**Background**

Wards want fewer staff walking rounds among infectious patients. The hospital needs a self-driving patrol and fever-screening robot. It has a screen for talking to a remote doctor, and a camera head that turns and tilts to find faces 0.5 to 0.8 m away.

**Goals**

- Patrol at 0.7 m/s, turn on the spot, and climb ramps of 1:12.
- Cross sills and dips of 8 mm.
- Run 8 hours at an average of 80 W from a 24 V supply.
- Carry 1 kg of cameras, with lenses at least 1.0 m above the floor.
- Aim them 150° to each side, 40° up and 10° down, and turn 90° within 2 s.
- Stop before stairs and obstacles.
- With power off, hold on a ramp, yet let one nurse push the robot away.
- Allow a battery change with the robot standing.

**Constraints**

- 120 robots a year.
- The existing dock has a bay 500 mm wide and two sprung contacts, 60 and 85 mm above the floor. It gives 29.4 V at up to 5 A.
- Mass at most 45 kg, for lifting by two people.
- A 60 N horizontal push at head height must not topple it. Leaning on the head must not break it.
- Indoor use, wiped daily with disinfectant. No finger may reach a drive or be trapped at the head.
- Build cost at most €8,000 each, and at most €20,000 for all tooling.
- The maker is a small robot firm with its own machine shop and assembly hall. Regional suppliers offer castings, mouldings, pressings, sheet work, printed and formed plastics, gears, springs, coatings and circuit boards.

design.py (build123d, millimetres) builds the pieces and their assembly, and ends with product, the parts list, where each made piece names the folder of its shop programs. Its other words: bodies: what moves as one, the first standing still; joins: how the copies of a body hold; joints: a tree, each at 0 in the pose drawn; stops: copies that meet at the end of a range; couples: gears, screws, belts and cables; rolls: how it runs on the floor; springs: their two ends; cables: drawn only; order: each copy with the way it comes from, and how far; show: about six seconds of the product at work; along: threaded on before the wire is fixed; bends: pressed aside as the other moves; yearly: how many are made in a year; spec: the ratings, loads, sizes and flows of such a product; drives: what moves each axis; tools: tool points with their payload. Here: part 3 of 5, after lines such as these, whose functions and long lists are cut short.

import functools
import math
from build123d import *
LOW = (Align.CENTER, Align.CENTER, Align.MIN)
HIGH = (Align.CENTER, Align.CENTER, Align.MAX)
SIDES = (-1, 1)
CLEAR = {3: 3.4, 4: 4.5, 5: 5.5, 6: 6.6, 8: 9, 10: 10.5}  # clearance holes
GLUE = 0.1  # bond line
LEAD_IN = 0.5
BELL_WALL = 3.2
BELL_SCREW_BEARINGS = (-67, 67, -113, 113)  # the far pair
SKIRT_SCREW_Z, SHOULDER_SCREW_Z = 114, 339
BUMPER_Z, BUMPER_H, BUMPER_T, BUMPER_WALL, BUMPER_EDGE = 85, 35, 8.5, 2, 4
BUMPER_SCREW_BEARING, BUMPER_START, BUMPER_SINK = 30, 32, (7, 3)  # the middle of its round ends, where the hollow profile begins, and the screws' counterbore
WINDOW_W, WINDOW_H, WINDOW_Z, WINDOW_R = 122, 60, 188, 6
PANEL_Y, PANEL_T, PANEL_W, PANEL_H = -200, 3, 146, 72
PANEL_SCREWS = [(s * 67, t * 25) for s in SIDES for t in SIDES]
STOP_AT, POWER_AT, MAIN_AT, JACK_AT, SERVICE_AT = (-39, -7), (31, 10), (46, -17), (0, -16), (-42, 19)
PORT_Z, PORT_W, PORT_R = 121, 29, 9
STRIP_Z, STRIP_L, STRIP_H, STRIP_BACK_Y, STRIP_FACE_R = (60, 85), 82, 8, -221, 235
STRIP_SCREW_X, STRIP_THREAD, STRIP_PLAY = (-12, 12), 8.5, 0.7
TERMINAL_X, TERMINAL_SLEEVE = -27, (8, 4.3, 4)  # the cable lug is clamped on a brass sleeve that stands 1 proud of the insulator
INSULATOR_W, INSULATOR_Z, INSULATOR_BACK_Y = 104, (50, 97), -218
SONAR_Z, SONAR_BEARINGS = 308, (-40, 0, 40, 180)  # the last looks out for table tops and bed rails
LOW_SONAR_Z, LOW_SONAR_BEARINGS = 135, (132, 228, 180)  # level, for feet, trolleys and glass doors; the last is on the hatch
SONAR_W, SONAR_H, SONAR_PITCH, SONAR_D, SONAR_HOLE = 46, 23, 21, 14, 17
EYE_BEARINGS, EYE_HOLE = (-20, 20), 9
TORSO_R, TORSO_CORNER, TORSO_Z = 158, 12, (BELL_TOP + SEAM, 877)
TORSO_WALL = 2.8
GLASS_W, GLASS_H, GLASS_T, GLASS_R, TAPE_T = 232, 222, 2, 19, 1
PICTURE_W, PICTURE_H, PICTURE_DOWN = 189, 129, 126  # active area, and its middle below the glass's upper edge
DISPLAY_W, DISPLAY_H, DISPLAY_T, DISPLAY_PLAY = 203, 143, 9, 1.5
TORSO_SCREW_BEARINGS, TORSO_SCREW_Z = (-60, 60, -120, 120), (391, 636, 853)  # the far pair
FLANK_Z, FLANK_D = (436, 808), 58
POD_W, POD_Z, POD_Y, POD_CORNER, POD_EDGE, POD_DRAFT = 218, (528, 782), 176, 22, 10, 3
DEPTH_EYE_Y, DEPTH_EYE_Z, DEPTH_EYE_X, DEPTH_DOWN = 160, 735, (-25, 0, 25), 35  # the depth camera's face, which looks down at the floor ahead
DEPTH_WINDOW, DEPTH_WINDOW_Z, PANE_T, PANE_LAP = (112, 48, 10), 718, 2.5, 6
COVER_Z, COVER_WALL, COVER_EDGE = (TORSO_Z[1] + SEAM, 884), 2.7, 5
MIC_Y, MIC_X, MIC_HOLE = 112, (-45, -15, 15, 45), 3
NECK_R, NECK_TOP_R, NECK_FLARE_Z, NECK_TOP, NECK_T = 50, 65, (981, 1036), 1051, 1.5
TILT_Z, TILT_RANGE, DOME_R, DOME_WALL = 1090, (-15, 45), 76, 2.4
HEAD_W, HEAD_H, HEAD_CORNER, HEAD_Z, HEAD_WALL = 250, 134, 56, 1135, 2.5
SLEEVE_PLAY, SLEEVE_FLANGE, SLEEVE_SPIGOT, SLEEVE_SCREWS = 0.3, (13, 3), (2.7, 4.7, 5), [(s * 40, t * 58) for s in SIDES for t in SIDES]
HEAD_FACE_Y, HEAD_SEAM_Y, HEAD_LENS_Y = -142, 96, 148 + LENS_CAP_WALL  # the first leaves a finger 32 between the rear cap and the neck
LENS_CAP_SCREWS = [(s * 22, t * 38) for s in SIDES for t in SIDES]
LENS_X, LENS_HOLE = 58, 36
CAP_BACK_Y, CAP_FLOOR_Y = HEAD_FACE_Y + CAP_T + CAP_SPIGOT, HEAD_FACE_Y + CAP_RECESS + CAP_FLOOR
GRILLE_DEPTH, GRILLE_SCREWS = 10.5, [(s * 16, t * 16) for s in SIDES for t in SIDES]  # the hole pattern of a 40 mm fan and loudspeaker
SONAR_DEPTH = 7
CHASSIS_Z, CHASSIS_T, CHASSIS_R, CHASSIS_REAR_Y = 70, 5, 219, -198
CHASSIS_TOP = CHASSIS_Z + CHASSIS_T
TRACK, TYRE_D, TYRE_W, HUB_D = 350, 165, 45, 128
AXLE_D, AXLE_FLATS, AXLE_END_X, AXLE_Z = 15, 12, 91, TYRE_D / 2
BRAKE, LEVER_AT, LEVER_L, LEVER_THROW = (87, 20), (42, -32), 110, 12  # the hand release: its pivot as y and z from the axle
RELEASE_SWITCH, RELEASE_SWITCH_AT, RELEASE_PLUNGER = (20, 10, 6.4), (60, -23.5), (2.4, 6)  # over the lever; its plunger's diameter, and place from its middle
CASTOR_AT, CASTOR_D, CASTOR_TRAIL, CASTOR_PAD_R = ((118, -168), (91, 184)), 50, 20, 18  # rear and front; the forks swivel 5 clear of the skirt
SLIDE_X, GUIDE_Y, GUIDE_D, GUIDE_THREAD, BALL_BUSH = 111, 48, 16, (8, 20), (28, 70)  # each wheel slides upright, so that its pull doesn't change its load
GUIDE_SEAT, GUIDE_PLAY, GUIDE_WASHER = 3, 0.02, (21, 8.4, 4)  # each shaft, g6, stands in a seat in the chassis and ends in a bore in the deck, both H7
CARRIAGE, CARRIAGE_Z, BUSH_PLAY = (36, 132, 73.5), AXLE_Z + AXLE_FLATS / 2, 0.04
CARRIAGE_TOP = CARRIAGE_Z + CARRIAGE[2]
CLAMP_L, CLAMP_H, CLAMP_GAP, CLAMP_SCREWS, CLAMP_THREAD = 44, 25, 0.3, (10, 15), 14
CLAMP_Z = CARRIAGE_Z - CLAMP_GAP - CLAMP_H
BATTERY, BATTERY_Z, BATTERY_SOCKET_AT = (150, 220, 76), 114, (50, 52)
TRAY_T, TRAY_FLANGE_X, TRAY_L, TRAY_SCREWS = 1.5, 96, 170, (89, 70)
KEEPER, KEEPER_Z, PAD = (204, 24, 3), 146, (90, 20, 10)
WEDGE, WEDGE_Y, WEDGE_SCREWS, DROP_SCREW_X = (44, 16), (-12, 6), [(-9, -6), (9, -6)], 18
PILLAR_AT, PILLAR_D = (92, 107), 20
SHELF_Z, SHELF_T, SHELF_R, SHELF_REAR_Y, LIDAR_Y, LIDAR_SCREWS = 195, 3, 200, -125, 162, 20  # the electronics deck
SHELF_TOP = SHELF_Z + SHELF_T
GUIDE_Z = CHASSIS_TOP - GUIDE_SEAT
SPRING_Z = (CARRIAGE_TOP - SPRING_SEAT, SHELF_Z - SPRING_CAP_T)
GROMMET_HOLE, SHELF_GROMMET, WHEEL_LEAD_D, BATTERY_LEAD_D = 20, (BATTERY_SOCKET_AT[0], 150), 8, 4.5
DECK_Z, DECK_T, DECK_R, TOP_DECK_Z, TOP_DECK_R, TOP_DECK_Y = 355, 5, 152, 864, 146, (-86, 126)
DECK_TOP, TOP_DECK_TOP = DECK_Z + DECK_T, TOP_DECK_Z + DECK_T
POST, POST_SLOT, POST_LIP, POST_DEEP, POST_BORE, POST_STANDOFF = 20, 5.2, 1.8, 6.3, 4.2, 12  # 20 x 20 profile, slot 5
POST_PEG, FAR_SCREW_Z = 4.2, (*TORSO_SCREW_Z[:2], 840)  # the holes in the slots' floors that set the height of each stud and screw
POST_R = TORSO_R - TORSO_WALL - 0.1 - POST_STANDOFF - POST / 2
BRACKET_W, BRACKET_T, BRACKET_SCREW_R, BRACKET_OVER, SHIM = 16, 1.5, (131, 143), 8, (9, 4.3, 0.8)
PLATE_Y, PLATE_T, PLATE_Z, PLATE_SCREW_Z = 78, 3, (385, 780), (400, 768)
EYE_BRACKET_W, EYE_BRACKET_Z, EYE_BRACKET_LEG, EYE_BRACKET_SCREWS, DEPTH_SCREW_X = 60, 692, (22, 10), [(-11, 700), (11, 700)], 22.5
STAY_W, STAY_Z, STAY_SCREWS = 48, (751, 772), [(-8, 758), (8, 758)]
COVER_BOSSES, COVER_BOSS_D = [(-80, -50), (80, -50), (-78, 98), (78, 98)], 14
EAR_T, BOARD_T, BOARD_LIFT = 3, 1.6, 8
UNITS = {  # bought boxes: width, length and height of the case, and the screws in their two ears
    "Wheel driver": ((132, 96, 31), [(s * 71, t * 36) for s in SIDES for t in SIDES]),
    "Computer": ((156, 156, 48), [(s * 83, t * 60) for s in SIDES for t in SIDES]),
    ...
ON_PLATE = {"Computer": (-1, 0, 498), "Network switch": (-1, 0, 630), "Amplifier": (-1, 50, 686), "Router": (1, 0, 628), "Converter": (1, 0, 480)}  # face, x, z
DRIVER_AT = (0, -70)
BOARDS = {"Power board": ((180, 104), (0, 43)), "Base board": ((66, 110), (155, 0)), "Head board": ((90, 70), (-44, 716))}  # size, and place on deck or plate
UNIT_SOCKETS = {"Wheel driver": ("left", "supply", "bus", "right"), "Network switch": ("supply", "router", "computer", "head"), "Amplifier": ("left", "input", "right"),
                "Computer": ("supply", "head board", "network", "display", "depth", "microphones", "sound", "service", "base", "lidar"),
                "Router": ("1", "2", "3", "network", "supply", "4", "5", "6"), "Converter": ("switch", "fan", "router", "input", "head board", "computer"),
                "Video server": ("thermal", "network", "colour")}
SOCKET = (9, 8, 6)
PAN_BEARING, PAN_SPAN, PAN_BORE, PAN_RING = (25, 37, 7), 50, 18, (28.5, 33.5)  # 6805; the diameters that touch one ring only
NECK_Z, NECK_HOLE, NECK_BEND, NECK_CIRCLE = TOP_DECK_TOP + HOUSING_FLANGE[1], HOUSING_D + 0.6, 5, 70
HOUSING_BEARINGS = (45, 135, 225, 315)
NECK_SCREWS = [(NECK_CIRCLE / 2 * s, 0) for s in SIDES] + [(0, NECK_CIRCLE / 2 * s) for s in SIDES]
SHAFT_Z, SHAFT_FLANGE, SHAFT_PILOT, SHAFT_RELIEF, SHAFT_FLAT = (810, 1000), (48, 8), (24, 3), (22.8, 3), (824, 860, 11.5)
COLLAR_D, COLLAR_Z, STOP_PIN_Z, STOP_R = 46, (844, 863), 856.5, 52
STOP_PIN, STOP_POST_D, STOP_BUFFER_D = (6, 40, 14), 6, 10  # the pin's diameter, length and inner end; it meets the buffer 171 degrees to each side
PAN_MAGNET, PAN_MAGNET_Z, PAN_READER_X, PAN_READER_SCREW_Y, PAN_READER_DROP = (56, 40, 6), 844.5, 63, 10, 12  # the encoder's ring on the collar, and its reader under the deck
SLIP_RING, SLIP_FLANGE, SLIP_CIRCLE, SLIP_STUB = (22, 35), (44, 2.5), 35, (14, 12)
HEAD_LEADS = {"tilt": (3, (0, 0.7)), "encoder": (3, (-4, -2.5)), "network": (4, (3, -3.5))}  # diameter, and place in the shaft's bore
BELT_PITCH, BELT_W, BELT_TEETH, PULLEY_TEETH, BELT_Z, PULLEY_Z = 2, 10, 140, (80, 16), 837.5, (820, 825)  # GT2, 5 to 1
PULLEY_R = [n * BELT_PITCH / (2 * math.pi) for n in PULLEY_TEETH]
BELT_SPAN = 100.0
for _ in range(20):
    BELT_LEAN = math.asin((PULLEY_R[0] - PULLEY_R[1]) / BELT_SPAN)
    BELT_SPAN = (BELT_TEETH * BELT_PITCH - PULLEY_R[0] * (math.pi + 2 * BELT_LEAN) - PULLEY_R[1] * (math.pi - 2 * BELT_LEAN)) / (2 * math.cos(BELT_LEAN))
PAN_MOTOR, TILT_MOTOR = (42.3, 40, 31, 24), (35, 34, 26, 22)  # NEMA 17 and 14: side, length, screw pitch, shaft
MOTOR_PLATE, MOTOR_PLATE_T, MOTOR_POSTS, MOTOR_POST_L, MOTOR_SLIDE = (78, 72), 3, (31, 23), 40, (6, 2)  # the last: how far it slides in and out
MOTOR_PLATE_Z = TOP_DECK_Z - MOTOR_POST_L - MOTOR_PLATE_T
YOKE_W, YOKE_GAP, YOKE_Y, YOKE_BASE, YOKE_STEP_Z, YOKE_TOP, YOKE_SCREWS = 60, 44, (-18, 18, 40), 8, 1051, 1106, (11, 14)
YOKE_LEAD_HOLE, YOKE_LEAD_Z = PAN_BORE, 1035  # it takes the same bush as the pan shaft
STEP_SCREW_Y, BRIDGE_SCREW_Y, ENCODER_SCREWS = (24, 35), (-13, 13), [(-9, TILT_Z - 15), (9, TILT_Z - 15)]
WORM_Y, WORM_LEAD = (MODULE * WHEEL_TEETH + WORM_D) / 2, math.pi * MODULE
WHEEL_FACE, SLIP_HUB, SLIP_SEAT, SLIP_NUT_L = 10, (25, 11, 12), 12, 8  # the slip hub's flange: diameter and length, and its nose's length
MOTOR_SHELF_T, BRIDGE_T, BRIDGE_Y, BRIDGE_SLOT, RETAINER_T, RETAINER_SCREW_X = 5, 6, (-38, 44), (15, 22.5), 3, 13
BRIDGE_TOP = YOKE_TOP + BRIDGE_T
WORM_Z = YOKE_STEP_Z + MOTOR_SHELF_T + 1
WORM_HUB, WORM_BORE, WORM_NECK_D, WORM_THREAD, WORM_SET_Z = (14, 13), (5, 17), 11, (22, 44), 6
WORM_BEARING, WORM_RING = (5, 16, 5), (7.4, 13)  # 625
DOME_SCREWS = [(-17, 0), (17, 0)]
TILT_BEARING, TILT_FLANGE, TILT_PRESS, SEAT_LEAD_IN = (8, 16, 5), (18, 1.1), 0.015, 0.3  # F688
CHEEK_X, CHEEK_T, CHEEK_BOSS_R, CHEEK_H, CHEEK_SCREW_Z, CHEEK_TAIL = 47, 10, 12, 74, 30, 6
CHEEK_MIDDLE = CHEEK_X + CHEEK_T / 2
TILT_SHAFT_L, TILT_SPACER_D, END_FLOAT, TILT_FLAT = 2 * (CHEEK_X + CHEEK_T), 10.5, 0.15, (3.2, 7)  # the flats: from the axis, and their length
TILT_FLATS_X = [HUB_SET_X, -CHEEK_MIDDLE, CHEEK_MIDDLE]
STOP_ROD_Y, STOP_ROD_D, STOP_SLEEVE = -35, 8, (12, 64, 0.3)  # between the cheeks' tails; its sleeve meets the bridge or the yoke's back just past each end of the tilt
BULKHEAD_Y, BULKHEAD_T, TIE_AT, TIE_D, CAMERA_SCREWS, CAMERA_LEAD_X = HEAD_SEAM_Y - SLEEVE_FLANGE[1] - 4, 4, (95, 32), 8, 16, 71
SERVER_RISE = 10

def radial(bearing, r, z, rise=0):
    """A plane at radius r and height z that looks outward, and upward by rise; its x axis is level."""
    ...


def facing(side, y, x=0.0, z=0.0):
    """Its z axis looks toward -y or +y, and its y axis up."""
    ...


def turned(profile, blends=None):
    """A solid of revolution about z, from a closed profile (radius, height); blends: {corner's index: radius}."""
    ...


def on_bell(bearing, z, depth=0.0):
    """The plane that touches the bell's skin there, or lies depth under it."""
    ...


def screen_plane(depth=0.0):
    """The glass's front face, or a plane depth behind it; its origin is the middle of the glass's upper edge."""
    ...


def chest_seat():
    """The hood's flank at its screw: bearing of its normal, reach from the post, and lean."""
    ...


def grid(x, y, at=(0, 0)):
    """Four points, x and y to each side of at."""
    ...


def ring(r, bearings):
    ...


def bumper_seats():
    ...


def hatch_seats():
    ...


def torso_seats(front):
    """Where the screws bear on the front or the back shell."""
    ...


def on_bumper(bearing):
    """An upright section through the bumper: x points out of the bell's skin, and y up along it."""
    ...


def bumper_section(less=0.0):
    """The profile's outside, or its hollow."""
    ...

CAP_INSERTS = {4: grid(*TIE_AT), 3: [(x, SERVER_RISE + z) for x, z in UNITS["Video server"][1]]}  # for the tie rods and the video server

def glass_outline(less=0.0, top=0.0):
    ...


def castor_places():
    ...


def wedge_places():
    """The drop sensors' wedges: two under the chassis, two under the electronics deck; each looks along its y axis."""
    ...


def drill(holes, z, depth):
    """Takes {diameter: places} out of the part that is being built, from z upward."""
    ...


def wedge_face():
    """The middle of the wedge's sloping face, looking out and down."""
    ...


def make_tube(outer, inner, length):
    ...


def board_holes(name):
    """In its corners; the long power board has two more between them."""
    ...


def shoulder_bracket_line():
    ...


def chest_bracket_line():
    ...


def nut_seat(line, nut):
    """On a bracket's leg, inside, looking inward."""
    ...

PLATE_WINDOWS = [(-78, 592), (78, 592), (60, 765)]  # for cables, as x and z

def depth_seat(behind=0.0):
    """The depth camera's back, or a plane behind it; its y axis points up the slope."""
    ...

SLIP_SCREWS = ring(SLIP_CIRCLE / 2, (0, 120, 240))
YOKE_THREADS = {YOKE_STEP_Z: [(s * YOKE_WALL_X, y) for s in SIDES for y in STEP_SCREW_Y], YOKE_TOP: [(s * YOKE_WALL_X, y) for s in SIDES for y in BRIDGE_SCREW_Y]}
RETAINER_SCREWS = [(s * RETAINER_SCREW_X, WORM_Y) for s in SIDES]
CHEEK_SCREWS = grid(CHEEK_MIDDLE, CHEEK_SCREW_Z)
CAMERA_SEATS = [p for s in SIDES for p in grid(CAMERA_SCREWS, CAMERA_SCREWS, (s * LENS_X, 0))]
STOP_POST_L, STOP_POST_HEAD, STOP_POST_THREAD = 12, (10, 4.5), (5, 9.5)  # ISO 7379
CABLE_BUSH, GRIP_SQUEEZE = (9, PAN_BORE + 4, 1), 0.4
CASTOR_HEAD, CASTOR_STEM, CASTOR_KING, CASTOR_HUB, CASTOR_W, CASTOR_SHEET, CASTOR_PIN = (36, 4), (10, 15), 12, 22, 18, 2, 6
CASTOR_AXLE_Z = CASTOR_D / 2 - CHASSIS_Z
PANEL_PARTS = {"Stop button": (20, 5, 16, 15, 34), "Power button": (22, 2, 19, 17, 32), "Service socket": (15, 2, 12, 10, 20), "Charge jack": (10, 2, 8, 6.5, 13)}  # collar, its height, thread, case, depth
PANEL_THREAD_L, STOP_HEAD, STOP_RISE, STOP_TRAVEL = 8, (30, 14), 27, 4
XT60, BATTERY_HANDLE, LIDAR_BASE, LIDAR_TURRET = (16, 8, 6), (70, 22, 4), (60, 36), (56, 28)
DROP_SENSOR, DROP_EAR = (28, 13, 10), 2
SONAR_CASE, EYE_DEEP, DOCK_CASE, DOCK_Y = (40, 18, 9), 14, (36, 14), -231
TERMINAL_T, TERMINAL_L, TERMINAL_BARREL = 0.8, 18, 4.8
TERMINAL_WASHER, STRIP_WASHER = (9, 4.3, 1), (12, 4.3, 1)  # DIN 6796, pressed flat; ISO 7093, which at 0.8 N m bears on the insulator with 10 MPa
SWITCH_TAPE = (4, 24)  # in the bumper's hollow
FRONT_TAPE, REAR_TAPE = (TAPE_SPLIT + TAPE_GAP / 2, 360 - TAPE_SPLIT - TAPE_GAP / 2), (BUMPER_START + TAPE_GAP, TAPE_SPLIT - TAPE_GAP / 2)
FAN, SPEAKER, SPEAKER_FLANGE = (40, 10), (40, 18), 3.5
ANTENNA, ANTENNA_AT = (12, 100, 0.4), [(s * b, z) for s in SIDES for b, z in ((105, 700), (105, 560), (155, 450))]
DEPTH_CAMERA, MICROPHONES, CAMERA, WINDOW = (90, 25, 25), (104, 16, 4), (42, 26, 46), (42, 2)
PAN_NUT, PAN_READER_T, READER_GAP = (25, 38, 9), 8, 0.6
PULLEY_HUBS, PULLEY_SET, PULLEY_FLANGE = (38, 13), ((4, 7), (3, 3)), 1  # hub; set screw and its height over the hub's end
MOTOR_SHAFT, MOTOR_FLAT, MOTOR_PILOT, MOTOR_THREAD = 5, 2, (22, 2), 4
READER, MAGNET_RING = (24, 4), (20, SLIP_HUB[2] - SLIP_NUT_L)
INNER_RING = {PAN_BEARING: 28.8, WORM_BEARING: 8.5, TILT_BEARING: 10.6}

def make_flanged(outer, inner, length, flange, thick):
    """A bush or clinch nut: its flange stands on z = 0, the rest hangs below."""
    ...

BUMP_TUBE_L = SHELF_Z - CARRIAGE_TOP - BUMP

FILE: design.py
def make_slip_ring_rotor():
    with BuildPart() as rotor:
        with Locations((0, 0, 2.1)):
            Cylinder(SLIP_STUB[0] / 2, SLIP_RING[1] + SLIP_STUB[1] - 2.1, align=LOW)
        chamfer(rotor.edges().sort_by(Axis.Z)[-1], LEAD_IN)
    return rotor.part


def make_cable_grip():
    with BuildPart() as grip:
        add(make_flanged(PAN_BORE + GRIP_SQUEEZE, 0, *CABLE_BUSH))
        for d, at in HEAD_LEADS.values():
            drill({d: [at]}, -CABLE_BUSH[0], 2 * CABLE_BUSH[0])
    return grip.part


def make_inner_ring(bearing):
    return make_tube(INNER_RING[bearing], bearing[0], bearing[2])


def make_outer_ring(bearing):
    """With the balls and shields, which lie a little in from its faces."""
    (bore, outer, width), balls = bearing, INNER_RING[bearing] / 2 + 0.1
    rim = (outer + bore - INNER_RING[bearing]) / 2
    flange = [(outer / 2, width - TILT_FLANGE[1]), (TILT_FLANGE[0] / 2, width - TILT_FLANGE[1]), (TILT_FLANGE[0] / 2, width)] if bearing == TILT_BEARING else [(outer / 2, width)]
    return turned([(balls, 0.3), (rim, 0.3), (rim, 0), (outer / 2, 0), *flange, (rim, width), (rim, width - 0.3), (balls, width - 0.3)])


def make_stop_pin():
    with BuildPart() as pin:
        Cylinder(STOP_PIN[0] / 2, STOP_PIN[1], align=LOW)
        chamfer(pin.edges().filter_by(GeomType.CIRCLE), 0.4)
    return pin.part

def make_slot_nut():
    """For slot 5; its shoulders lie on z = 0 and the slot runs along x. Its sprung ball holds it where it is put."""
    half = [(2.7, -3.7), (4, -2.4), (4, 0), (2.4, 0), (2.4, 0.8)]
    with BuildPart() as nut:
        with BuildSketch(Plane.YZ.offset(-4)):
            Polygon(*half, *[(-y, z) for y, z in half[::-1]], align=None)
        extrude(amount=11.5)
        with Locations((5.9, 0, -3.5)):
            Sphere(1)
        Cylinder(2, 10, mode=Mode.SUBTRACT)
    return nut.part


def make_castor_head():
    head, cup = CASTOR_HEAD
    with BuildPart() as top:
        Cylinder(head / 2, cup, align=HIGH)
        fillet(top.edges().sort_by(Axis.Z)[-1], cup / 2)
        Cylinder(CASTOR_KING / 2, cup + CASTOR_SHEET + 0.4, align=HIGH)
        with Locations((0, 0, -cup - CASTOR_SHEET - 0.4)):  # the king pin is riveted under the fork
            Cylinder(CASTOR_KING / 2 + 2.5, 2, align=HIGH)
        Cylinder(CASTOR_STEM[0] / 2, CASTOR_STEM[1], align=LOW)
        chamfer(top.edges().sort_by(Axis.Z)[-1], 1)
    return top.part


CASTOR_AXLE = Location((CASTOR_TRAIL, 0, CASTOR_AXLE_Z), (90, 0, 0))


def make_castor_fork():
    """Its legs trail toward +x."""
    top, wide, long = -CASTOR_HEAD[1] - 0.2, CASTOR_HUB + 2 * CASTOR_SHEET, 0.7 * CASTOR_HEAD[0]
    with BuildPart() as fork:
        with BuildSketch(Plane.XY.offset(top)):
            Circle(CASTOR_HEAD[0] / 2)
            Rectangle(long, wide)
        extrude(amount=-CASTOR_SHEET)
        for side in SIDES:
            with BuildSketch(Plane.XZ.offset(side * (wide - CASTOR_SHEET) / 2)):
                with Locations((0, top - CASTOR_SHEET / 2)):
                    Rectangle(long, CASTOR_SHEET)
                with Locations((CASTOR_TRAIL, CASTOR_AXLE_Z)):
                    Circle(1.3 * CASTOR_PIN)
                make_hull()
            extrude(amount=CASTOR_SHEET / 2, both=True)
        with Locations(CASTOR_AXLE):  # the axle, headed at both ends
            Cylinder(0.85 * CASTOR_PIN, wide + 0.8 * CASTOR_PIN)
            Cylinder(0.85 * CASTOR_PIN, CASTOR_HUB, mode=Mode.SUBTRACT)
            Cylinder(CASTOR_PIN / 2, CASTOR_HUB)
        Cylinder(CASTOR_KING / 2 + 0.1, 2 * (CASTOR_SHEET - top), mode=Mode.SUBTRACT)
    return fork.part


def make_castor_wheel():
    with BuildPart() as wheel:
        with Locations(CASTOR_AXLE):
            Cylinder(CASTOR_D / 2, CASTOR_W)
            fillet(wheel.edges().filter_by(GeomType.CIRCLE), 0.2 * CASTOR_W)
            Cylinder(0.37 * CASTOR_D, CASTOR_W, mode=Mode.SUBTRACT)
            Cylinder(0.37 * CASTOR_D, CASTOR_W / 2)  # the web, set in from the tread
            Cylinder(1.15 * CASTOR_PIN, CASTOR_HUB - 0.4)
            Cylinder(CASTOR_PIN / 2 + 0.1, CASTOR_HUB, mode=Mode.SUBTRACT)
    return wheel.part


def make_hub_stator():
    """About the wheel's middle, with z outward; the lead leaves through the axle's end."""
    end, shoulder = AXLE_END_X - TRACK / 2, SLIDE_X + CARRIAGE[0] / 2 - TRACK / 2
    with BuildPart() as stator:
        add(turned([(0, end), (AXLE_D / 2 - LEAD_IN, end), (AXLE_D / 2, end + LEAD_IN), (AXLE_D / 2, shoulder), (10, shoulder), (10, -15), (HUB_D / 2 - 10, -15), (HUB_D / 2 - 10, 15),
                    (10, 15), (10, 19), (0, 19)]))
        with Locations(*[(0, s * (AXLE_FLATS / 2 + 2), end) for s in SIDES]):
            Box(AXLE_D, 4, shoulder - end, align=LOW, mode=Mode.SUBTRACT)
    return stator.part


BRAKE_X = (TRACK - TYRE_W - BRAKE[1]) / 2 - 0.5
LEVER_EYE, LEVER_PIN, LEVER_H = (14, 8), 6, 5


def make_wheel_brake():
    """About its middle, with z along the axle; springs close it on the hub's inner face. The fork is for the hand release, the ear for its switch."""
    with BuildPart() as brake:
        with BuildSketch():
            Circle(BRAKE[0] / 2)
            SlotCenterPoint(Vector(LEVER_AT) * 0.75, LEVER_AT, LEVER_EYE[0] + 6)
            Circle(10, mode=Mode.SUBTRACT)
        extrude(amount=BRAKE[1] / 2, both=True)
        with Locations((RELEASE_SWITCH_AT[0] + RELEASE_SWITCH[0] / 2, RELEASE_SWITCH_AT[1], -BRAKE[1] / 2)):
            Box(2 * RELEASE_SWITCH[0], RELEASE_SWITCH[1], (BRAKE[1] - RELEASE_SWITCH[2]) / 2, align=(Align.MAX, Align.CENTER, Align.MIN))
        with Locations(LEVER_AT):
            Cylinder(LEVER_EYE[0] / 2 + 3.5, LEVER_EYE[1] + 0.2, mode=Mode.SUBTRACT)
            Cylinder(LEVER_PIN / 2, BRAKE[1])
    return brake.part


def make_brake_lever():
    """Pressed down from under the skirt, it holds the brake open so that the robot can be pushed."""
    with BuildPart() as lever:
        with BuildSketch():
            with Locations(LEVER_AT):
                Circle(LEVER_EYE[0] / 2)
                Rectangle(LEVER_L, LEVER_H, align=(Align.MIN, Align.CENTER))
                Circle(LEVER_PIN / 2 + 0.05, mode=Mode.SUBTRACT)
        extrude(amount=LEVER_EYE[1] / 2, both=True)
        with Locations((LEVER_AT[0] + LEVER_L, LEVER_AT[1])):
            Sphere(7)
    return lever.part


def make_release_switch():
    """The lever holds its plunger in only while the brake is free to close."""
    (y, z), (d, along) = RELEASE_SWITCH_AT, RELEASE_PLUNGER
    with BuildPart() as switch:
        with Locations(RELEASE_SWITCH_AT):
            Box(*RELEASE_SWITCH)
        with Locations(Location((y + along, z, 0), (90, 0, 0))):
            Cylinder(d / 2, z - LEVER_AT[1] - LEVER_H / 2, align=LOW)
    return switch.part


def make_hub_rotor():
    half, rim = TYRE_W / 2, HUB_D / 2
    return turned([(10.05, -half), (rim, -half), (rim, half), (0, half), (0, 19.1), (10.05, 19.1), (10.05, 15.1), (rim - 9.5, 15.1), (rim - 9.5, -15.1), (10.05, -15.1)])


def make_tyre():
    half = TYRE_W / 2
    return turned([(HUB_D / 2, -half), (TYRE_D / 2, -half), (TYRE_D / 2, half), (HUB_D / 2, half)], {1: 14, 2: 14})


def make_case(size, radius=2.0, sockets=()):
    """A plain housing that stands on z = 0, with sockets on its top."""
    with BuildPart() as case:
        with BuildSketch():
            RectangleRounded(*size[:2], radius)
        extrude(amount=size[2])
        for x, y in sockets:
            with Locations((x, y, size[2])):
                Box(*SOCKET, align=LOW)
    return case.part


def make_battery():
    """Its socket and its handle look toward the hatch."""
    (wide, reach, thick), face = BATTERY_HANDLE, BATTERY[1] / 2
    with BuildPart() as battery:
        add(make_case(BATTERY, 4))
        with Locations(facing(1, face, *BATTERY_SOCKET_AT)):
            Box(*XT60, align=LOW)
        with BuildSketch(Plane.XY.offset(BATTERY_SOCKET_AT[1])):
            with Locations((0, face)):
                RectangleRounded(wide, 2 * reach, 8)
                RectangleRounded(wide - 2 * thick, 2 * (reach - thick), 8 - thick, mode=Mode.SUBTRACT)
        extrude(amount=6, both=True)
    return battery.part


def unit_sockets(name):
    """In a row along the upper edge of the unit's lid."""
    (width, length, _), labels = UNITS[name][0], UNIT_SOCKETS[name]
    return {label: (width * ((k + 0.5) / len(labels) - 0.5), length / 2 - SOCKET[1]) for k, label in enumerate(labels)}


def make_unit(name):
    (width, length, height), screws = UNITS[name]
    with BuildPart() as unit:
        add(make_case((width, length, height), 2, tuple(unit_sockets(name).values())))
        add(make_case((2 * screws[-1][0] + 9, length, EAR_T)))
        Box(width - 2, length, 1, align=LOW, mode=Mode.SUBTRACT)  # it stands on its ears
        if name in ("Wheel driver", "Computer", "Converter"):  # cooling ribs
            with Locations((0, -SOCKET[1], height)):
                with GridLocations(12, 0, width // 12, 1):
                    Box(6, length - 4 * SOCKET[1], 4, align=HIGH, mode=Mode.SUBTRACT)
        drill({CLEAR[3]: screws}, 0, EAR_T)
    return unit.part


def make_lidar():
    with BuildPart() as lidar:
        add(make_case((LIDAR_BASE[0], LIDAR_BASE[0], LIDAR_BASE[1]), 8))
        Cylinder(LIDAR_TURRET[0] / 2, LIDAR_BASE[1] + LIDAR_TURRET[1], align=LOW)
        with Locations((LIDAR_BASE[0] / 2, 0, LIDAR_BASE[1] / 2)):
            Box(2 * SOCKET[2], *SOCKET[:2])
        drill({3: grid(LIDAR_SCREWS, LIDAR_SCREWS)}, 0, 7)
    return lidar.part


def make_drop_sensor():
    with BuildPart() as sensor:
        add(make_case(DROP_SENSOR))
        add(make_case((2 * DROP_SCREW_X + 8, DROP_SENSOR[1], DROP_EAR)))
        drill({7: [(0, 0)]}, DROP_SENSOR[2] - 0.5, 0.5)  # its window
        drill({CLEAR[3]: [(s * DROP_SCREW_X, 0) for s in SIDES]}, 0, DROP_EAR)
    return sensor.part


def make_sonar():
    with BuildPart() as sonar:
        with Locations((0, 0, -SONAR_DEPTH)):
            Box(*SONAR_CASE, align=HIGH)
            with GridLocations(SONAR_PITCH, 0, 2, 1):
                Cylinder(SONAR_D / 2, SONAR_DEPTH + 0.5, align=LOW)
    return sonar.part


def make_infrared_eye():
    barrel = EYE_HOLE / 2 - GLUE
    return turned([(0, -EYE_DEEP), (barrel, -EYE_DEEP), (barrel, GLUE), (barrel + 1, GLUE), (barrel + 1, 1.5), (0, 1.5)], {4: 1.2})


def make_dock_sensor():
    with BuildPart() as sensor:
        with BuildSketch():
            RectangleRounded(PORT_W - 2 * GLUE, PORT_W - 2 * GLUE, PORT_R - GLUE)
        extrude(amount=-DOCK_CASE[1])
        with Locations((0, 0, -BELL_WALL - 1.1)):
            Box(DOCK_CASE[0], DOCK_CASE[0], DOCK_CASE[1] - BELL_WALL - 1.1, align=HIGH)
    return sensor.part


def make_switch_tape(first, last):
    """Wrapped round the bell between those bearings, inside the bumper."""
    with BuildPart() as tape:
        with BuildSketch(on_bumper(first)):
            with Locations((GLUE, 0)):
                Rectangle(*SWITCH_TAPE, align=(Align.MIN, Align.CENTER))
        revolve(axis=Axis.Z, revolution_arc=last - first)
    return tape.part


def make_bumper():
    """A hollow rubber profile, bonded to the bell by its two feet."""
    with BuildPart() as bumper:
        with BuildSketch(on_bumper(BUMPER_START)):
            add(bumper_section())
            add(bumper_section(BUMPER_WALL), mode=Mode.SUBTRACT)
        revolve(axis=Axis.Z, revolution_arc=360 - 2 * BUMPER_START)
    return bumper.part


def make_ring_terminal():
    with BuildPart() as terminal:
        Cylinder(4.25, TERMINAL_T, align=LOW)
        Box(9, 3.4, TERMINAL_T, align=(Align.MIN, Align.CENTER, Align.MIN))
        with Locations(Location((7, 0, TERMINAL_BARREL / 2), (0, 90, 0))):
            Cylinder(TERMINAL_BARREL / 2 - 0.1, TERMINAL_L - 7, align=LOW)
        Cylinder(2.15, 4, mode=Mode.SUBTRACT)
    return terminal.part


def make_panel_part(name):
    """Seats on the panel's front at z = 0."""
    collar, high, thread, case, deep = PANEL_PARTS[name]
    with BuildPart() as part:
        Cylinder(collar / 2, high, align=LOW)
        chamfer(part.edges().sort_by(Axis.Z)[-1], 0.8)
        Cylinder(thread / 2, PANEL_THREAD_L, align=HIGH)
        Cylinder(case / 2, deep, align=HIGH)
        if name != "Power button":  # for the stem or the plug
            drill({0.7 * thread: [(0, 0)]}, -PANEL_THREAD_L + 1, PANEL_THREAD_L + high)
    return part.part


def make_stop_head():
    stem, (head, high) = 0.35 * PANEL_PARTS["Stop button"][2] - 0.1, STOP_HEAD
    foot = STOP_TRAVEL - PANEL_THREAD_L + 1
    return turned([(0, foot), (stem, foot), (stem, STOP_RISE - high), (head / 2, STOP_RISE - high), (head / 2, STOP_RISE), (0, STOP_RISE)], {3: 1.5, 4: high / 2})


def make_main_switch():
    with BuildPart() as switch:
        Box(21, 15, 2, align=LOW)
        Box(19, 12.7, 11, align=HIGH)
        Box(7.8, 4.8, 17, align=HIGH)
        with BuildSketch(Plane.XZ):
            Polygon((-8.3, 2), (8.3, 2), (8.3, 5), (-8.3, 3), align=None)
        extrude(amount=5, both=True)
    return switch.part


def make_fan():
    side, deep = FAN
    with BuildPart() as fan:
        add(make_case((side, side, deep), 3))
        Cylinder(side / 2 - 1.3, deep, align=LOW, mode=Mode.SUBTRACT)
        Cylinder(10.5, deep - 0.5, align=LOW)
        with PolarLocations(14.5, 3):  # struts
            Box(10, 2, 1.5, align=LOW)
        with PolarLocations(14, 7):
            with Locations(Location((0, 0, 0.6 * deep), (35, 0, 0))):
                Box(8, 9, 0.8)
        drill({3.5: GRILLE_SCREWS}, 0, deep)
    return fan.part


def make_speaker():
    """Its face lies on z = 0, its magnet above."""
    side, deep = SPEAKER
    with BuildPart() as speaker:
        add(make_case((side, side, SPEAKER_FLANGE), 3))
        with Locations((0, 0, SPEAKER_FLANGE)):
            Cone(18.5, 13, 7, align=LOW)
        Cylinder(13, deep, align=LOW)
        Cone(16, 6, 5, align=LOW, mode=Mode.SUBTRACT)
        drill({3.2: GRILLE_SCREWS}, 0, SPEAKER_FLANGE)
    return speaker.part


def make_screen_glass():
    with BuildPart() as glass:
        with BuildSketch():
            add(glass_outline())
            with Locations((0, -PICTURE_DOWN)):
                Rectangle(PICTURE_W, PICTURE_H, mode=Mode.SUBTRACT)
        extrude(amount=-GLASS_T)
    return glass.part


def make_display():
    with BuildPart() as display:
        with Locations((0, -PICTURE_DOWN, 0)):
            Box(PICTURE_W, PICTURE_H, GLASS_T, align=HIGH)
        with Locations((0, -PICTURE_DOWN, -GLASS_T)):
            Box(DISPLAY_W, DISPLAY_H, DISPLAY_T, align=HIGH)
            Box(*SOCKET[:2], DISPLAY_T + SOCKET[2], align=HIGH)
    return display.part


def make_depth_camera():
    width, height, deep = DEPTH_CAMERA
    with BuildPart() as camera:
        add(make_case(DEPTH_CAMERA, height / 2 - 0.5))
        drill({9: [(x, 0) for x in DEPTH_EYE_X]}, deep - 1, 1)
        drill({3: [(s * DEPTH_SCREW_X, 0) for s in SIDES]}, 0, 5)
    return camera.part


def make_camera():
    side, deep, length = CAMERA
    with BuildPart() as camera:
        add(make_case((side, side, deep), 3))
        Cylinder(LENS_HOLE / 2 - 2, length, align=LOW)
        drill({LENS_HOLE - 10: [(0, 0)]}, length - 2, 2)
        drill({3: grid(CAMERA_SCREWS, CAMERA_SCREWS)}, 0, 6)
    return camera.part


def make_window():
    with BuildPart() as window:
        Cylinder(WINDOW[0] / 2, WINDOW[1], align=LOW)
    return window.part


def make_stepper(motor):
    """Its flange lies on z = 0, its case below; the socket looks toward +x."""
    side, length, pitch, _ = motor
    with BuildPart() as case:
        Box(side, side, length, align=HIGH)
        chamfer(case.edges().filter_by(Axis.Z), 4)
        Cylinder(MOTOR_PILOT[0] / 2, MOTOR_PILOT[1], align=LOW)
        with Locations((side / 2, 0, 5 - length)):
            Box(SOCKET[2], *SOCKET[:2])
        drill({3: grid(pitch / 2, pitch / 2)}, -MOTOR_THREAD, MOTOR_THREAD)
        drill({MOTOR_SHAFT + 0.1: [(0, 0)]}, 2 - length, length)
        drill({MOTOR_PILOT[0] + 0.4: [(0, 0)]}, 7.9 - length, length - 15.8)
    return case.part


def make_stepper_rotor(motor):
    """The flat looks toward +y."""
    _, length, _, reach = motor
    with BuildPart() as rotor:
        with Locations((0, 0, 2.1 - length)):
            Cylinder(MOTOR_SHAFT / 2, length + reach - 2.1, align=LOW)
        with Locations((0, 0, -length / 2)):
            Cylinder(MOTOR_PILOT[0] / 2, length - 16)
        with Locations((0, MOTOR_FLAT + 1, 4)):
            Box(MOTOR_SHAFT, 2, reach, align=LOW, mode=Mode.SUBTRACT)
    return rotor.part


def make_pulley(which):
    """GT2, for the pan shaft (0) or its motor (1); the hub's end lies on z = 0 and the set screw points to +y."""
    teeth, tip, bore = PULLEY_TEETH[which], PULLEY_R[which] - 0.254, (PAN_BEARING[0] + 0.04, MOTOR_SHAFT + 0.02)[which]
    face, (screw, screw_z) = BELT_W + 1, PULLEY_SET[which]
    foot = BELT_Z - face / 2 - PULLEY_Z[which]
    with BuildPart() as pulley:
        with BuildSketch(Plane.XY.offset(foot)):
            Circle(tip)
            with PolarLocations(tip, teeth, start_angle=180 / teeth):
                Polygon((0.3, 0.68), (-0.75, 0.5), (-0.75, -0.5), (0.3, -0.68), align=None, mode=Mode.SUBTRACT)
        extrude(amount=face)
        with Locations((0, 0, foot - PULLEY_FLANGE), (0, 0, foot + face)):
            Cylinder(tip + 1.7, PULLEY_FLANGE, align=LOW)
        Cylinder(PULLEY_HUBS[which] / 2, foot - PULLEY_FLANGE, align=LOW)
        Cylinder(bore / 2, 60, mode=Mode.SUBTRACT)
        with Locations(Location((0, 0, screw_z), (-90, 0, 0))):
            Cylinder(screw / 2, PULLEY_HUBS[which], align=LOW, mode=Mode.SUBTRACT)
    return pulley.part


def belt_point(run, out):
    """The point that lies run along the belt from the far side of the large pulley, and out from its pitch line."""
    half = BELT_TEETH * BELT_PITCH / 2
    if run > half:
        x, y = belt_point(2 * half - run, out)
        return -x, y
    wrap, straight = PULLEY_R[0] * (math.pi / 2 + BELT_LEAN), BELT_SPAN * math.cos(BELT_LEAN)
    if run > wrap + straight:
        turn = (half - run) / PULLEY_R[1]
        return (PULLEY_R[1] + out) * math.sin(turn), BELT_SPAN + (PULLEY_R[1] + out) * math.cos(turn)
    turn, on = min(run, wrap) / PULLEY_R[0], max(run - wrap, 0)
    return (PULLEY_R[0] + out) * math.sin(turn) + on * math.cos(turn), -(PULLEY_R[0] + out) * math.cos(turn) + on * math.sin(turn)


def make_belt():
    tooth = [(-0.68, -0.254), (-0.48, -0.725), (-0.21, -0.96), (0.21, -0.96), (0.48, -0.725), (0.68, -0.254)]
    length, wrap = BELT_TEETH * BELT_PITCH, PULLEY_R[0] * (math.pi / 2 + BELT_LEAN)
    leave = wrap + BELT_SPAN * math.cos(BELT_LEAN)
    back = [belt_point(run, 0.376) for run in (length - wrap, 0, wrap, leave, length / 2, length - leave)]
    with BuildPart() as belt:
        with BuildSketch():
            with BuildLine():
                ThreePointArc(*back[:3])
                Line(*back[2:4])
                ThreePointArc(*back[3:])
                Line(back[-1], back[0])
            make_face()
            Polygon(*[belt_point((k + 0.5) * BELT_PITCH + u, out) for k in range(BELT_TEETH) for u, out in tooth], align=None, mode=Mode.SUBTRACT)
        extrude(amount=BELT_W / 2, both=True)
    return belt.part


def make_stop_buffer():
    return make_tube(STOP_BUFFER_D, STOP_POST_D, STOP_POST_L)


def make_pan_reader():
    """About the pan axis; it hangs under z = 0."""
    with BuildPart() as reader:
        with BuildSketch():
            with Locations((PAN_READER_X + 5, 0)):
                RectangleRounded(PAN_READER_X - PAN_MAGNET[0] / 4, 2 * PAN_READER_SCREW_Y + 8, 2, align=(Align.MAX, Align.CENTER))
            Circle(PAN_MAGNET[0] / 2 + READER_GAP, mode=Mode.SUBTRACT)
        extrude(amount=-PAN_READER_T)
        drill({CLEAR[3]: [(PAN_READER_X, s * PAN_READER_SCREW_Y) for s in SIDES]}, -PAN_READER_T, PAN_READER_T)
    return reader.part


READER_SCREWS = [(y, z - TILT_Z) for y, z in ENCODER_SCREWS]


def make_encoder_reader():
    with BuildPart() as reader:
        with BuildSketch():
            with Locations((0, -4)):
                RectangleRounded(READER[0] + 2, READER[0] + 8, 4)
        extrude(amount=READER[1])
        drill({3: READER_SCREWS, TILT_BEARING[0] + 2: [(0, 0)]}, 0, READER[1])
    return reader.part


# ======== Where each copy stands

HOME, OVER = Location(), Rot(180, 0, 0)


def level(points, z, turn=HOME):
    return [Pos(x, y, z) * turn for x, y in points]


def along_x(x, y, z, side=1):
    """Its z axis looks toward that side, and its y axis up."""
    return Plane((x, y, z), (0, side, 0), (side, 0, 0)).location


def each(places, points, z=0.0, turn=HOME):
    """The points (x, y), at height z, on each of the places."""
    return [place * Pos(x, y, z) * turn for place in places for x, y in points]


def on_post(bearing, face, z):
    """On a post's outer (1) or inner (-1) face, looking away from it."""
    return radial(bearing, POST_R + face * POST / 2, z).location * (HOME if face > 0 else OVER)


ONE = [(0, 0)]
SLIDES = [Pos(s * SLIDE_X, 0, 0) for s in SIDES]
HUBS = [along_x(s * TRACK / 2, 0, AXLE_Z, s) for s in SIDES]
BRAKES = [along_x(s * BRAKE_X, 0, AXLE_Z) for s in SIDES]
CASTORS = level(castor_places(), CHASSIS_Z, Rot(0, 0, 90))
GUIDES, SPRINGS = grid(SLIDE_X, GUIDE_Y), [(s * SLIDE_X, 0) for s in SIDES]
WEDGES = wedge_places()
DROPS = [wedge * wedge_face() for wedge in WEDGES]
KEEPERS = [facing(s, s * (PILLAR_AT[1] + PILLAR_D / 2), z=KEEPER_Z) for s in SIDES]
POSTS = ring(POST_R, TORSO_SCREW_BEARINGS)
SHOULDER_BRACKETS = [Rot(0, 0, b - 90) for b in BELL_SCREW_BEARINGS]
CHEST_BRACKETS = [Pos(x, y) * Rot(0, 0, s * chest_seat()[0] - 90) for s, (x, y) in zip(SIDES, POSTS)]
SHELL_POSTS = [on_post(b, 1, z) for b in TORSO_SCREW_BEARINGS for z in FAR_SCREW_Z[:3 if abs(b) > 90 else 2]]
PLATE_POSTS = [on_post(b, -1, z) for b in TORSO_SCREW_BEARINGS[2:] for z in PLATE_SCREW_Z]
SONARS = [on_bell(b, SONAR_Z).location for b in SONAR_BEARINGS]
LOW_SONARS = [on_bell(b, LOW_SONAR_Z).location for b in LOW_SONAR_BEARINGS]
GRILLES = [along_x(s * TORSO_R, 0, z, s) for z in FLANK_Z for s in SIDES]
BEHIND_GRILLES = [place * Pos(0, 0, -GRILLE_DEPTH) * OVER for place in GRILLES]
PANEL = facing(-1, PANEL_Y, z=WINDOW_Z)
ON_PANEL = {name: PANEL * Pos(*at) for name, at in zip(PANEL_PARTS, (STOP_AT, POWER_AT, SERVICE_AT, JACK_AT))}
STRIP_SEATS = [facing(1, INSULATOR_BACK_Y, x, z) for z in STRIP_Z for x in STRIP_SCREW_X]
TERMINALS = [facing(1, STRIP_BACK_Y + TERMINAL_SLEEVE[2], TERMINAL_X, z) for z in STRIP_Z]
UNIT_AT = {"Wheel driver": Pos(*DRIVER_AT, SHELF_TOP), "Video server": facing(1, CAP_BACK_Y, z=HEAD_Z + SERVER_RISE),
           **{name: facing(face, PLATE_Y + face * PLATE_T / 2, x, z) for name, (face, x, z) in ON_PLATE.items()}}
BOARD_AT = {"Power board": Pos(*BOARDS["Power board"][1], SHELF_TOP + BOARD_LIFT), "Base board": Pos(*BOARDS["Base board"][1], SHELF_TOP + BOARD_LIFT),
            "Head board": facing(-1, PLATE_Y - PLATE_T / 2 - BOARD_LIFT, *BOARDS["Head board"][1])}
BOARD_SEATS = [BOARD_AT[name] * Pos(x, y) for name in BOARDS for x, y in board_holes(name)]
DEPTH_AT, SLIP_RING_AT = depth_seat().location, Pos(0, 0, STAY_Z[1] - PLATE_T / 2)
PAN_READER_AT, PAN_READER_SCREWS = Pos(0, 0, TOP_DECK_Z - PAN_READER_DROP), [(PAN_READER_X, s * PAN_READER_SCREW_Y) for s in SIDES]
PAN_MOTOR_AT, TILT_MOTOR_AT = Pos(0, BELT_SPAN, MOTOR_PLATE_Z), Pos(0, WORM_Y, YOKE_STEP_Z)
PULLEYS = [Pos(0, y, z) * Rot(0, 0, turn) for y, z, turn in zip((0, BELT_SPAN), PULLEY_Z, (90, 0))]
WORM_AT = Pos(0, WORM_Y, WORM_Z) * Rot(0, 0, -90)
TILT_AXIS = along_x(0, 0, TILT_Z)
TILT_BEARINGS = [along_x(s * (YOKE_W / 2 + TILT_FLANGE[1] - TILT_BEARING[2]), 0, TILT_Z, s) for s in SIDES]
BULKHEAD = facing(1, BULKHEAD_Y, z=HEAD_Z)
TIES = grid(*TIE_AT)
CAP_BACK = facing(1, CAP_BACK_Y, z=HEAD_Z)
SET_OUT = Rot(-90, 0, 0)  # a set screw that points out along +y

SCREWS = {  # standard, thread, length, places; set screws, studs, and the screws of running gear and axes get medium thread locker
    "Guide screw": ("ISO7380", 8, 16, level(GUIDES, CHASSIS_Z, OVER) + level(GUIDES, SHELF_TOP + GUIDE_WASHER[2])),
    "Clamp screw": ("ISO4762", 6, 35, each(SLIDES, grid(*CLAMP_SCREWS), CLAMP_Z, OVER)),
    "Wedge screw": ("TAPPING", 2.9, 13, each(WEDGES[:2], WEDGE_SCREWS, CHASSIS_T) + each(WEDGES[2:], WEDGE_SCREWS, SHELF_T)),
    "Drop sensor screw": ("TAPPING", 2.9, 9.5, each(DROPS, [(s * DROP_SCREW_X, 0) for s in SIDES], DROP_EAR)),
    "Tray screw": ("ISO7380", 4, 8, level(grid(*TRAY_SCREWS), SHELF_TOP)),
    "Keeper screw": ("ISO4762", 5, 12, each(KEEPERS, [(s * PILLAR_AT[0], 0) for s in SIDES], KEEPER[2])),
    "Hatch screw": ("ISO7380", 4, 8, hatch_seats()),
    "Bumper screw": ("ISO7380", 3, 12, each(bumper_seats(), ONE, BUMPER_T - BUMPER_SINK[1])),
    "Pillar screw": ("ISO7380", 6, 16, level(grid(*PILLAR_AT), CHASSIS_Z, OVER) + level(grid(*PILLAR_AT), DECK_TOP)),
    "Pillar stud": ("ROD", 6, 25, level(grid(*PILLAR_AT), SHELF_TOP + 11)),
    "Lidar screw": ("ISO4762", 3, 8, level(grid(LIDAR_SCREWS, LIDAR_SCREWS, (0, LIDAR_Y)), SHELF_Z, OVER)),
    "Driver screw": ("ISO4762", 3, 6, each([UNIT_AT["Wheel driver"]], UNITS["Wheel driver"][1], EAR_T)),
    "Board screw": ("ISO7380", 3, 6, each(BOARD_SEATS, ONE, BOARD_T)),
    "Bracket screw": ("ISO7380", 4, 6, each(SHOULDER_BRACKETS, [(r, 0) for r in BRACKET_SCREW_R], DECK_Z - BRACKET_T, OVER)),
    "Post screw": ("ISO7380", 5, 16, level(POSTS, DECK_Z, OVER) + level(POSTS[:2], TOP_DECK_TOP + BRACKET_T) + level(POSTS[2:], TOP_DECK_TOP)),
    "Bell screw": ("ISO7380", 4, 8, [on_bell(b, z).location for b in BELL_SCREW_BEARINGS for z in (SKIRT_SCREW_Z, SHOULDER_SCREW_Z)]),
    "Shell screw": ("ISO7380", 4, 8, torso_seats(front=False) + torso_seats(front=True)),
    "Panel screw": ("TAPPING", 2.9, 9.5, each([PANEL], PANEL_SCREWS, -PANEL_T, OVER)),
    "Strip screw": ("ISO4762", 4, 10, each(STRIP_SEATS, ONE, STRIP_WASHER[2])),
    "Terminal screw": ("ISO4762", 4, 12, each(TERMINALS, ONE, TERMINAL_T + TERMINAL_WASHER[2])),
    "Plate screw": ("ISO7380", 4, 12, each(PLATE_POSTS, ONE, PLATE_T)),
    "Unit screw": ("ISO4762", 3, 6, [place for name in ON_PLATE for place in each([UNIT_AT[name]], UNITS[name][1], EAR_T)]),
    "Stay screw": ("ISO4762", 3, 6, [facing(-1, PLATE_Y - 1.5 * PLATE_T, x, z) for x, z in STAY_SCREWS]),
    "Camera bracket screw": ("ISO4762", 3, 5, each([DEPTH_AT], [(s * DEPTH_SCREW_X, 0) for s in SIDES], -BRACKET_T, OVER)
                             + [facing(1, PLATE_Y + PLATE_T / 2 + BRACKET_T, x, z) for x, z in EYE_BRACKET_SCREWS]),
    "Fan screw": ("TAPPING", 2.9, 16, each(BEHIND_GRILLES[1:2], GRILLE_SCREWS, FAN[1])),
    "Speaker screw": ("TAPPING", 2.9, 9.5, each(BEHIND_GRILLES[2:], GRILLE_SCREWS, SPEAKER_FLANGE)),
    "Cover screw": ("TAPPING", 2.9, 13, level(COVER_BOSSES, TOP_DECK_Z, OVER)),

    "Housing screw": ("ISO7380", 5, 12, level(ring(NECK_CIRCLE / 2, HOUSING_BEARINGS), TOP_DECK_Z, OVER)),
    "Neck screw": ("ISO4762", 3, 8, level(NECK_SCREWS, NECK_Z + NECK_T)),
    "Reader screw": ("ISO4762", 3, 12, each([PAN_READER_AT], PAN_READER_SCREWS, -PAN_READER_T, OVER)),
    "Slip ring screw": ("ISO4762", 3, 6, each([SLIP_RING_AT], SLIP_SCREWS, -SLIP_FLANGE[1], OVER)),
    "Motor plate screw": ("ISO7380", 4, 8, each([PAN_MOTOR_AT], grid(*MOTOR_POSTS), 0, OVER)),
    "Pan motor screw": ("ISO4762", 3, 6, each([PAN_MOTOR_AT], grid(PAN_MOTOR[2] / 2, PAN_MOTOR[2] / 2), MOTOR_PLATE_T)),
    "Pinion set screw": ("ISO4026", 3, 4, [PULLEYS[1] * Pos(0, MOTOR_FLAT + 4, PULLEY_SET[1][1]) * SET_OUT]),
    "Pulley set screw": ("ISO4026", 4, 6, [PULLEYS[0] * Pos(0, SHAFT_FLAT[2] + 6, PULLEY_SET[0][1]) * SET_OUT]),
    "Collar set screw": ("ISO4026", 5, 10, [along_x(-SHAFT_FLAT[2] - 10, 0, STOP_PIN_Z, -1)]),
    "Yoke screw": ("ISO4762", 4, 16, level(grid(*YOKE_SCREWS), SHAFT_Z[1] + YOKE_BASE)),
    "Tilt motor screw": ("ISO4762", 3, 8, each([TILT_MOTOR_AT], grid(TILT_MOTOR[2] / 2, TILT_MOTOR[2] / 2), MOTOR_SHELF_T)),
    "Shelf screw": ("ISO4762", 3, 10, level(YOKE_THREADS[YOKE_STEP_Z], YOKE_STEP_Z + MOTOR_SHELF_T)),
    "Worm set screw": ("ISO4026", 3, 5, [WORM_AT * Pos(0, MOTOR_FLAT + 5, WORM_SET_Z) * SET_OUT]),
    "Bridge screw": ("ISO4762", 3, 12, level(YOKE_THREADS[YOKE_TOP], BRIDGE_TOP)),
    "Retainer screw": ("ISO7380", 3, 8, level(RETAINER_SCREWS, BRIDGE_TOP + RETAINER_T)),
    "Encoder screw": ("ISO4762", 3, 12, [along_x(-YOKE_W / 2, y, z, -1) for y, z in ENCODER_SCREWS]),
    "Tilt set screw": ("ISO4026", 5, 8, level([(x, 0) for x in TILT_FLATS_X], TILT_Z + TILT_FLAT[0] + 8)),
    "Stop rod screw": ("ISO4762", 4, 16, [along_x(s * TILT_SHAFT_L / 2, STOP_ROD_Y, TILT_Z, s) for s in SIDES]),
    "Sleeve screw": ("ISO4762", 3, 8, each([BULKHEAD], SLEEVE_SCREWS, BULKHEAD_T + SLEEVE_FLANGE[1])),
    "Dome screw": ("ISO4762", 3, 8, level(DOME_SCREWS, BRIDGE_TOP + 3)),
    "Bulkhead screw": ("ISO4762", 4, 12, each([BULKHEAD], CHEEK_SCREWS + TIES, BULKHEAD_T)),
    "Camera screw": ("ISO4762", 3, 8, each([BULKHEAD], CAMERA_SEATS, 0, OVER)),
    "Tie stud": ("ROD", 4, 14, each([CAP_BACK], TIES, 8)),
    "Server screw": ("ISO4762", 3, 8, each([CAP_BACK], CAP_INSERTS[3], EAR_T)),
    "Lens cap screw": ("ISO7380", 3, 6, each([BULKHEAD], LENS_CAP_SCREWS, HEAD_LENS_Y - BULKHEAD_Y))}

PLACES = {
    **{name: screw[3] for name, screw in SCREWS.items()},
    **{name: [place] for name, place in (*UNIT_AT.items(), *BOARD_AT.items(), *ON_PANEL.items())},
    **{name + " nut": [place * Pos(0, 0, -PANEL_T) * OVER] for name, place in ON_PANEL.items()},
    "Carriage": SLIDES, "Axle cap": each(SLIDES, ONE, CARRIAGE_Z - CLAMP_GAP), "Ball bush": level(GUIDES, CARRIAGE_TOP - BALL_BUSH[1]),
    "Guide shaft": level(GUIDES, GUIDE_Z), "Guide washer": level(GUIDES, SHELF_TOP),
    "Buffer ring": level(GUIDES, CHASSIS_TOP), "Bump tube": level(GUIDES, SHELF_Z - BUMP_TUBE_L),
    "Hub stator": HUBS, "Hub rotor": HUBS, "Tyre": HUBS, "Wheel brake": BRAKES, "Brake lever": BRAKES, "Release switch": BRAKES,
    "Castor head": CASTORS, "Castor fork": CASTORS, "Castor wheel": CASTORS, "Castor nut": level(castor_places(), CHASSIS_TOP),
    "Wheel spring": level(SPRINGS, SPRING_Z[0]), "Spring cap": level(SPRINGS, SPRING_Z[1]), "Sensor wedge": WEDGES, "Drop sensor": DROPS,
    "Battery": [Pos(0, 0, BATTERY_Z)], "Battery keeper": KEEPERS, "Battery pad": each(KEEPERS, ONE, 0, OVER),
    "Lower lug": hatch_seats()[:2], "Upper lug": hatch_seats()[2:], "Lug insert": each(hatch_seats(), ONE, -BELL_WALL),
    "Rear switch tape": [Rot(0, 0, -sum(REAR_TAPE)), HOME],
    "Bumper end": [seat * Rot(0, 0, turn) for seat, turn in zip(bumper_seats(), (180, 0))], "Bumper nut": each(bumper_seats(), ONE, -BELL_WALL, OVER),
    "Lower pillar": level(grid(*PILLAR_AT), CHASSIS_TOP), "Upper pillar": level(grid(*PILLAR_AT), SHELF_TOP),
    "Electronics deck": [Pos(0, 0, SHELF_Z)], "Lidar": [Pos(0, LIDAR_Y, SHELF_TOP)], "Board standoff": each(BOARD_SEATS, ONE, -BOARD_LIFT),
    "Upper deck": [Pos(0, 0, DECK_Z)], "Frame post": [Pos(x, y, DECK_TOP) * Rot(0, 0, b) for b, (x, y) in zip(TORSO_SCREW_BEARINGS, POSTS)],
    "Shoulder bracket": SHOULDER_BRACKETS, "Chest bracket": CHEST_BRACKETS,
    "Clinch nut": [place * nut_seat(*shoulder_bracket_line()) for place in SHOULDER_BRACKETS] + [place * nut_seat(*chest_bracket_line()) for place in CHEST_BRACKETS]
                  + level(grid(*TRAY_SCREWS), SHELF_Z - TRAY_T, OVER),
    "Shim": [place * nut_seat(*chest_bracket_line()) * Pos(0, 0, -BRACKET_T) * OVER for place in CHEST_BRACKETS],
    "Grommet": [facing(1, PLATE_Y, x, z) for x, z in PLATE_WINDOWS] + [Pos(*SHELF_GROMMET, SHELF_Z + SHELF_T / 2)],
    "Cable bush": [Pos(0, 0, SHAFT_Z[0]) * OVER, along_x(YOKE_W / 2, 0, YOKE_LEAD_Z)],
    "Cable grip": [Pos(0, 0, SHAFT_Z[1] + SHAFT_PILOT[1])], "Slip ring": [SLIP_RING_AT], "Slip ring rotor": [SLIP_RING_AT],
    "Slot nut": each(SHELL_POSTS + PLATE_POSTS, ONE, -POST_LIP, Rot(0, 0, 90)), "Shell standoff": SHELL_POSTS,
    "Sonar bezel": SONARS, "Low sonar bezel": LOW_SONARS, "Sonar": SONARS + LOW_SONARS,
    "Infrared eye": [on_bell(b, SONAR_Z).location for b in EYE_BEARINGS], "Dock sensor": [facing(-1, DOCK_Y, z=PORT_Z)],
    "Button panel": [PANEL * Pos(0, 0, -PANEL_T)], "Stop head": [ON_PANEL["Stop button"]], "Main switch": [PANEL * Pos(*MAIN_AT)],
    "Charging strip": [Pos(0, 0, z) for z in STRIP_Z], "Strip washer": STRIP_SEATS,
    "Terminal sleeve": each(TERMINALS, ONE, -TERMINAL_SLEEVE[2]), "Ring terminal": TERMINALS, "Terminal washer": each(TERMINALS, ONE, TERMINAL_T),
    "Flank grille": GRILLES, "Fan": BEHIND_GRILLES[1:2], "Speaker": BEHIND_GRILLES[2:],
    "Antenna": [radial(b, TORSO_R - TORSO_WALL - ANTENNA[0] ** 2 / (8 * TORSO_R) - 0.02, z).location * OVER for b, z in ANTENNA_AT],
    "Screen tape": [screen_plane(GLASS_T + TAPE_T).location], "Screen glass": [screen_plane().location], "Display": [screen_plane().location],
    "Depth camera": [DEPTH_AT], "Depth pane": [facing(-1, POD_Y - TORSO_WALL - GLUE, z=DEPTH_WINDOW_Z)],
    "Top deck": [Pos(0, 0, TOP_DECK_Z)], "Cover boss": level(COVER_BOSSES, TOP_DECK_TOP),
    "Microphone array": [Pos(0, MIC_Y, COVER_Z[1] - COVER_WALL - GLUE) * OVER],
    "Pan housing": [Pos(0, 0, TOP_DECK_TOP)], **dict.fromkeys(("Bearing spacer", "Inner spacer"), [Pos(0, 0, TOP_DECK_TOP + PAN_BEARING[2])]),
    **{f"Pan bearing {part} ring": [Pos(0, 0, TOP_DECK_TOP + z) for z in (0, PAN_SPAN)] for part in ("inner", "outer")},
    "Stop pin": [along_x(STOP_PIN[2], 0, STOP_PIN_Z)], "Pan encoder ring": [Pos(0, 0, PAN_MAGNET_Z)], "Pan encoder reader": [PAN_READER_AT],
    "Reader standoff": level(PAN_READER_SCREWS, TOP_DECK_Z, OVER),
    "Stop post": [Pos(-STOP_R, 0, TOP_DECK_Z - STOP_POST_L) * OVER], "Stop buffer": [Pos(-STOP_R, 0, TOP_DECK_Z - STOP_POST_L)], "Stop post nut": [Pos(-STOP_R, 0, TOP_DECK_TOP)],
    "Pan pulley": PULLEYS[:1], "Pan pinion": PULLEYS[1:], "Pan belt": [Pos(0, 0, BELT_Z)], "Pan nut": [Pos(0, 0, PULLEY_Z[0]) * OVER],
    "Motor post": each([PAN_MOTOR_AT], grid(*MOTOR_POSTS), MOTOR_PLATE_T + MOTOR_POST_L, OVER), "Motor plate": [PAN_MOTOR_AT],
    "Pan motor": [PAN_MOTOR_AT], "Pan rotor": [PAN_MOTOR_AT], "Tilt motor": [TILT_MOTOR_AT * Rot(0, 0, -90)], "Tilt rotor": [TILT_MOTOR_AT * Rot(0, 0, -90)],
    "Motor shelf": [Pos(0, 0, YOKE_STEP_Z)], "Worm": [WORM_AT], "Worm bridge": [Pos(0, 0, YOKE_TOP)],
    **{f"Worm bearing {part} ring": [Pos(0, WORM_Y, BRIDGE_TOP - WORM_BEARING[2])] for part in ("inner", "outer")},
    "Worm nut": [Pos(0, WORM_Y, BRIDGE_TOP)], "Bearing retainer": [Pos(0, WORM_Y, BRIDGE_TOP)],
    **{f"Tilt bearing {part} ring": TILT_BEARINGS for part in ("inner", "outer")},
    "Tilt shaft": [TILT_AXIS], "Worm wheel": [TILT_AXIS], "Slip hub": [TILT_AXIS], "Slip nut": [along_x(-WHEEL_FACE / 2, 0, TILT_Z, -1)],
    "Tilt spacer": each(TILT_BEARINGS[:1], ONE, TILT_BEARING[2] + END_FLOAT),
    "Stop rod": [along_x(-CHEEK_X, STOP_ROD_Y, TILT_Z)], "Stop sleeve": [along_x(-STOP_SLEEVE[1] / 2, STOP_ROD_Y, TILT_Z)],
    "Encoder reader": [along_x(-YOKE_GAP / 2, 0, TILT_Z)], "Encoder ring": [along_x(-WHEEL_FACE / 2 - SLIP_HUB[2], 0, TILT_Z)],
    "Head cheek": [along_x(s * CHEEK_MIDDLE, 0, TILT_Z) for s in SIDES], "Head bulkhead": [BULKHEAD],
    "Colour camera": each([BULKHEAD], [(LENS_X, 0)], BULKHEAD_T), "Thermal camera": each([BULKHEAD], [(-LENS_X, 0)], BULKHEAD_T),
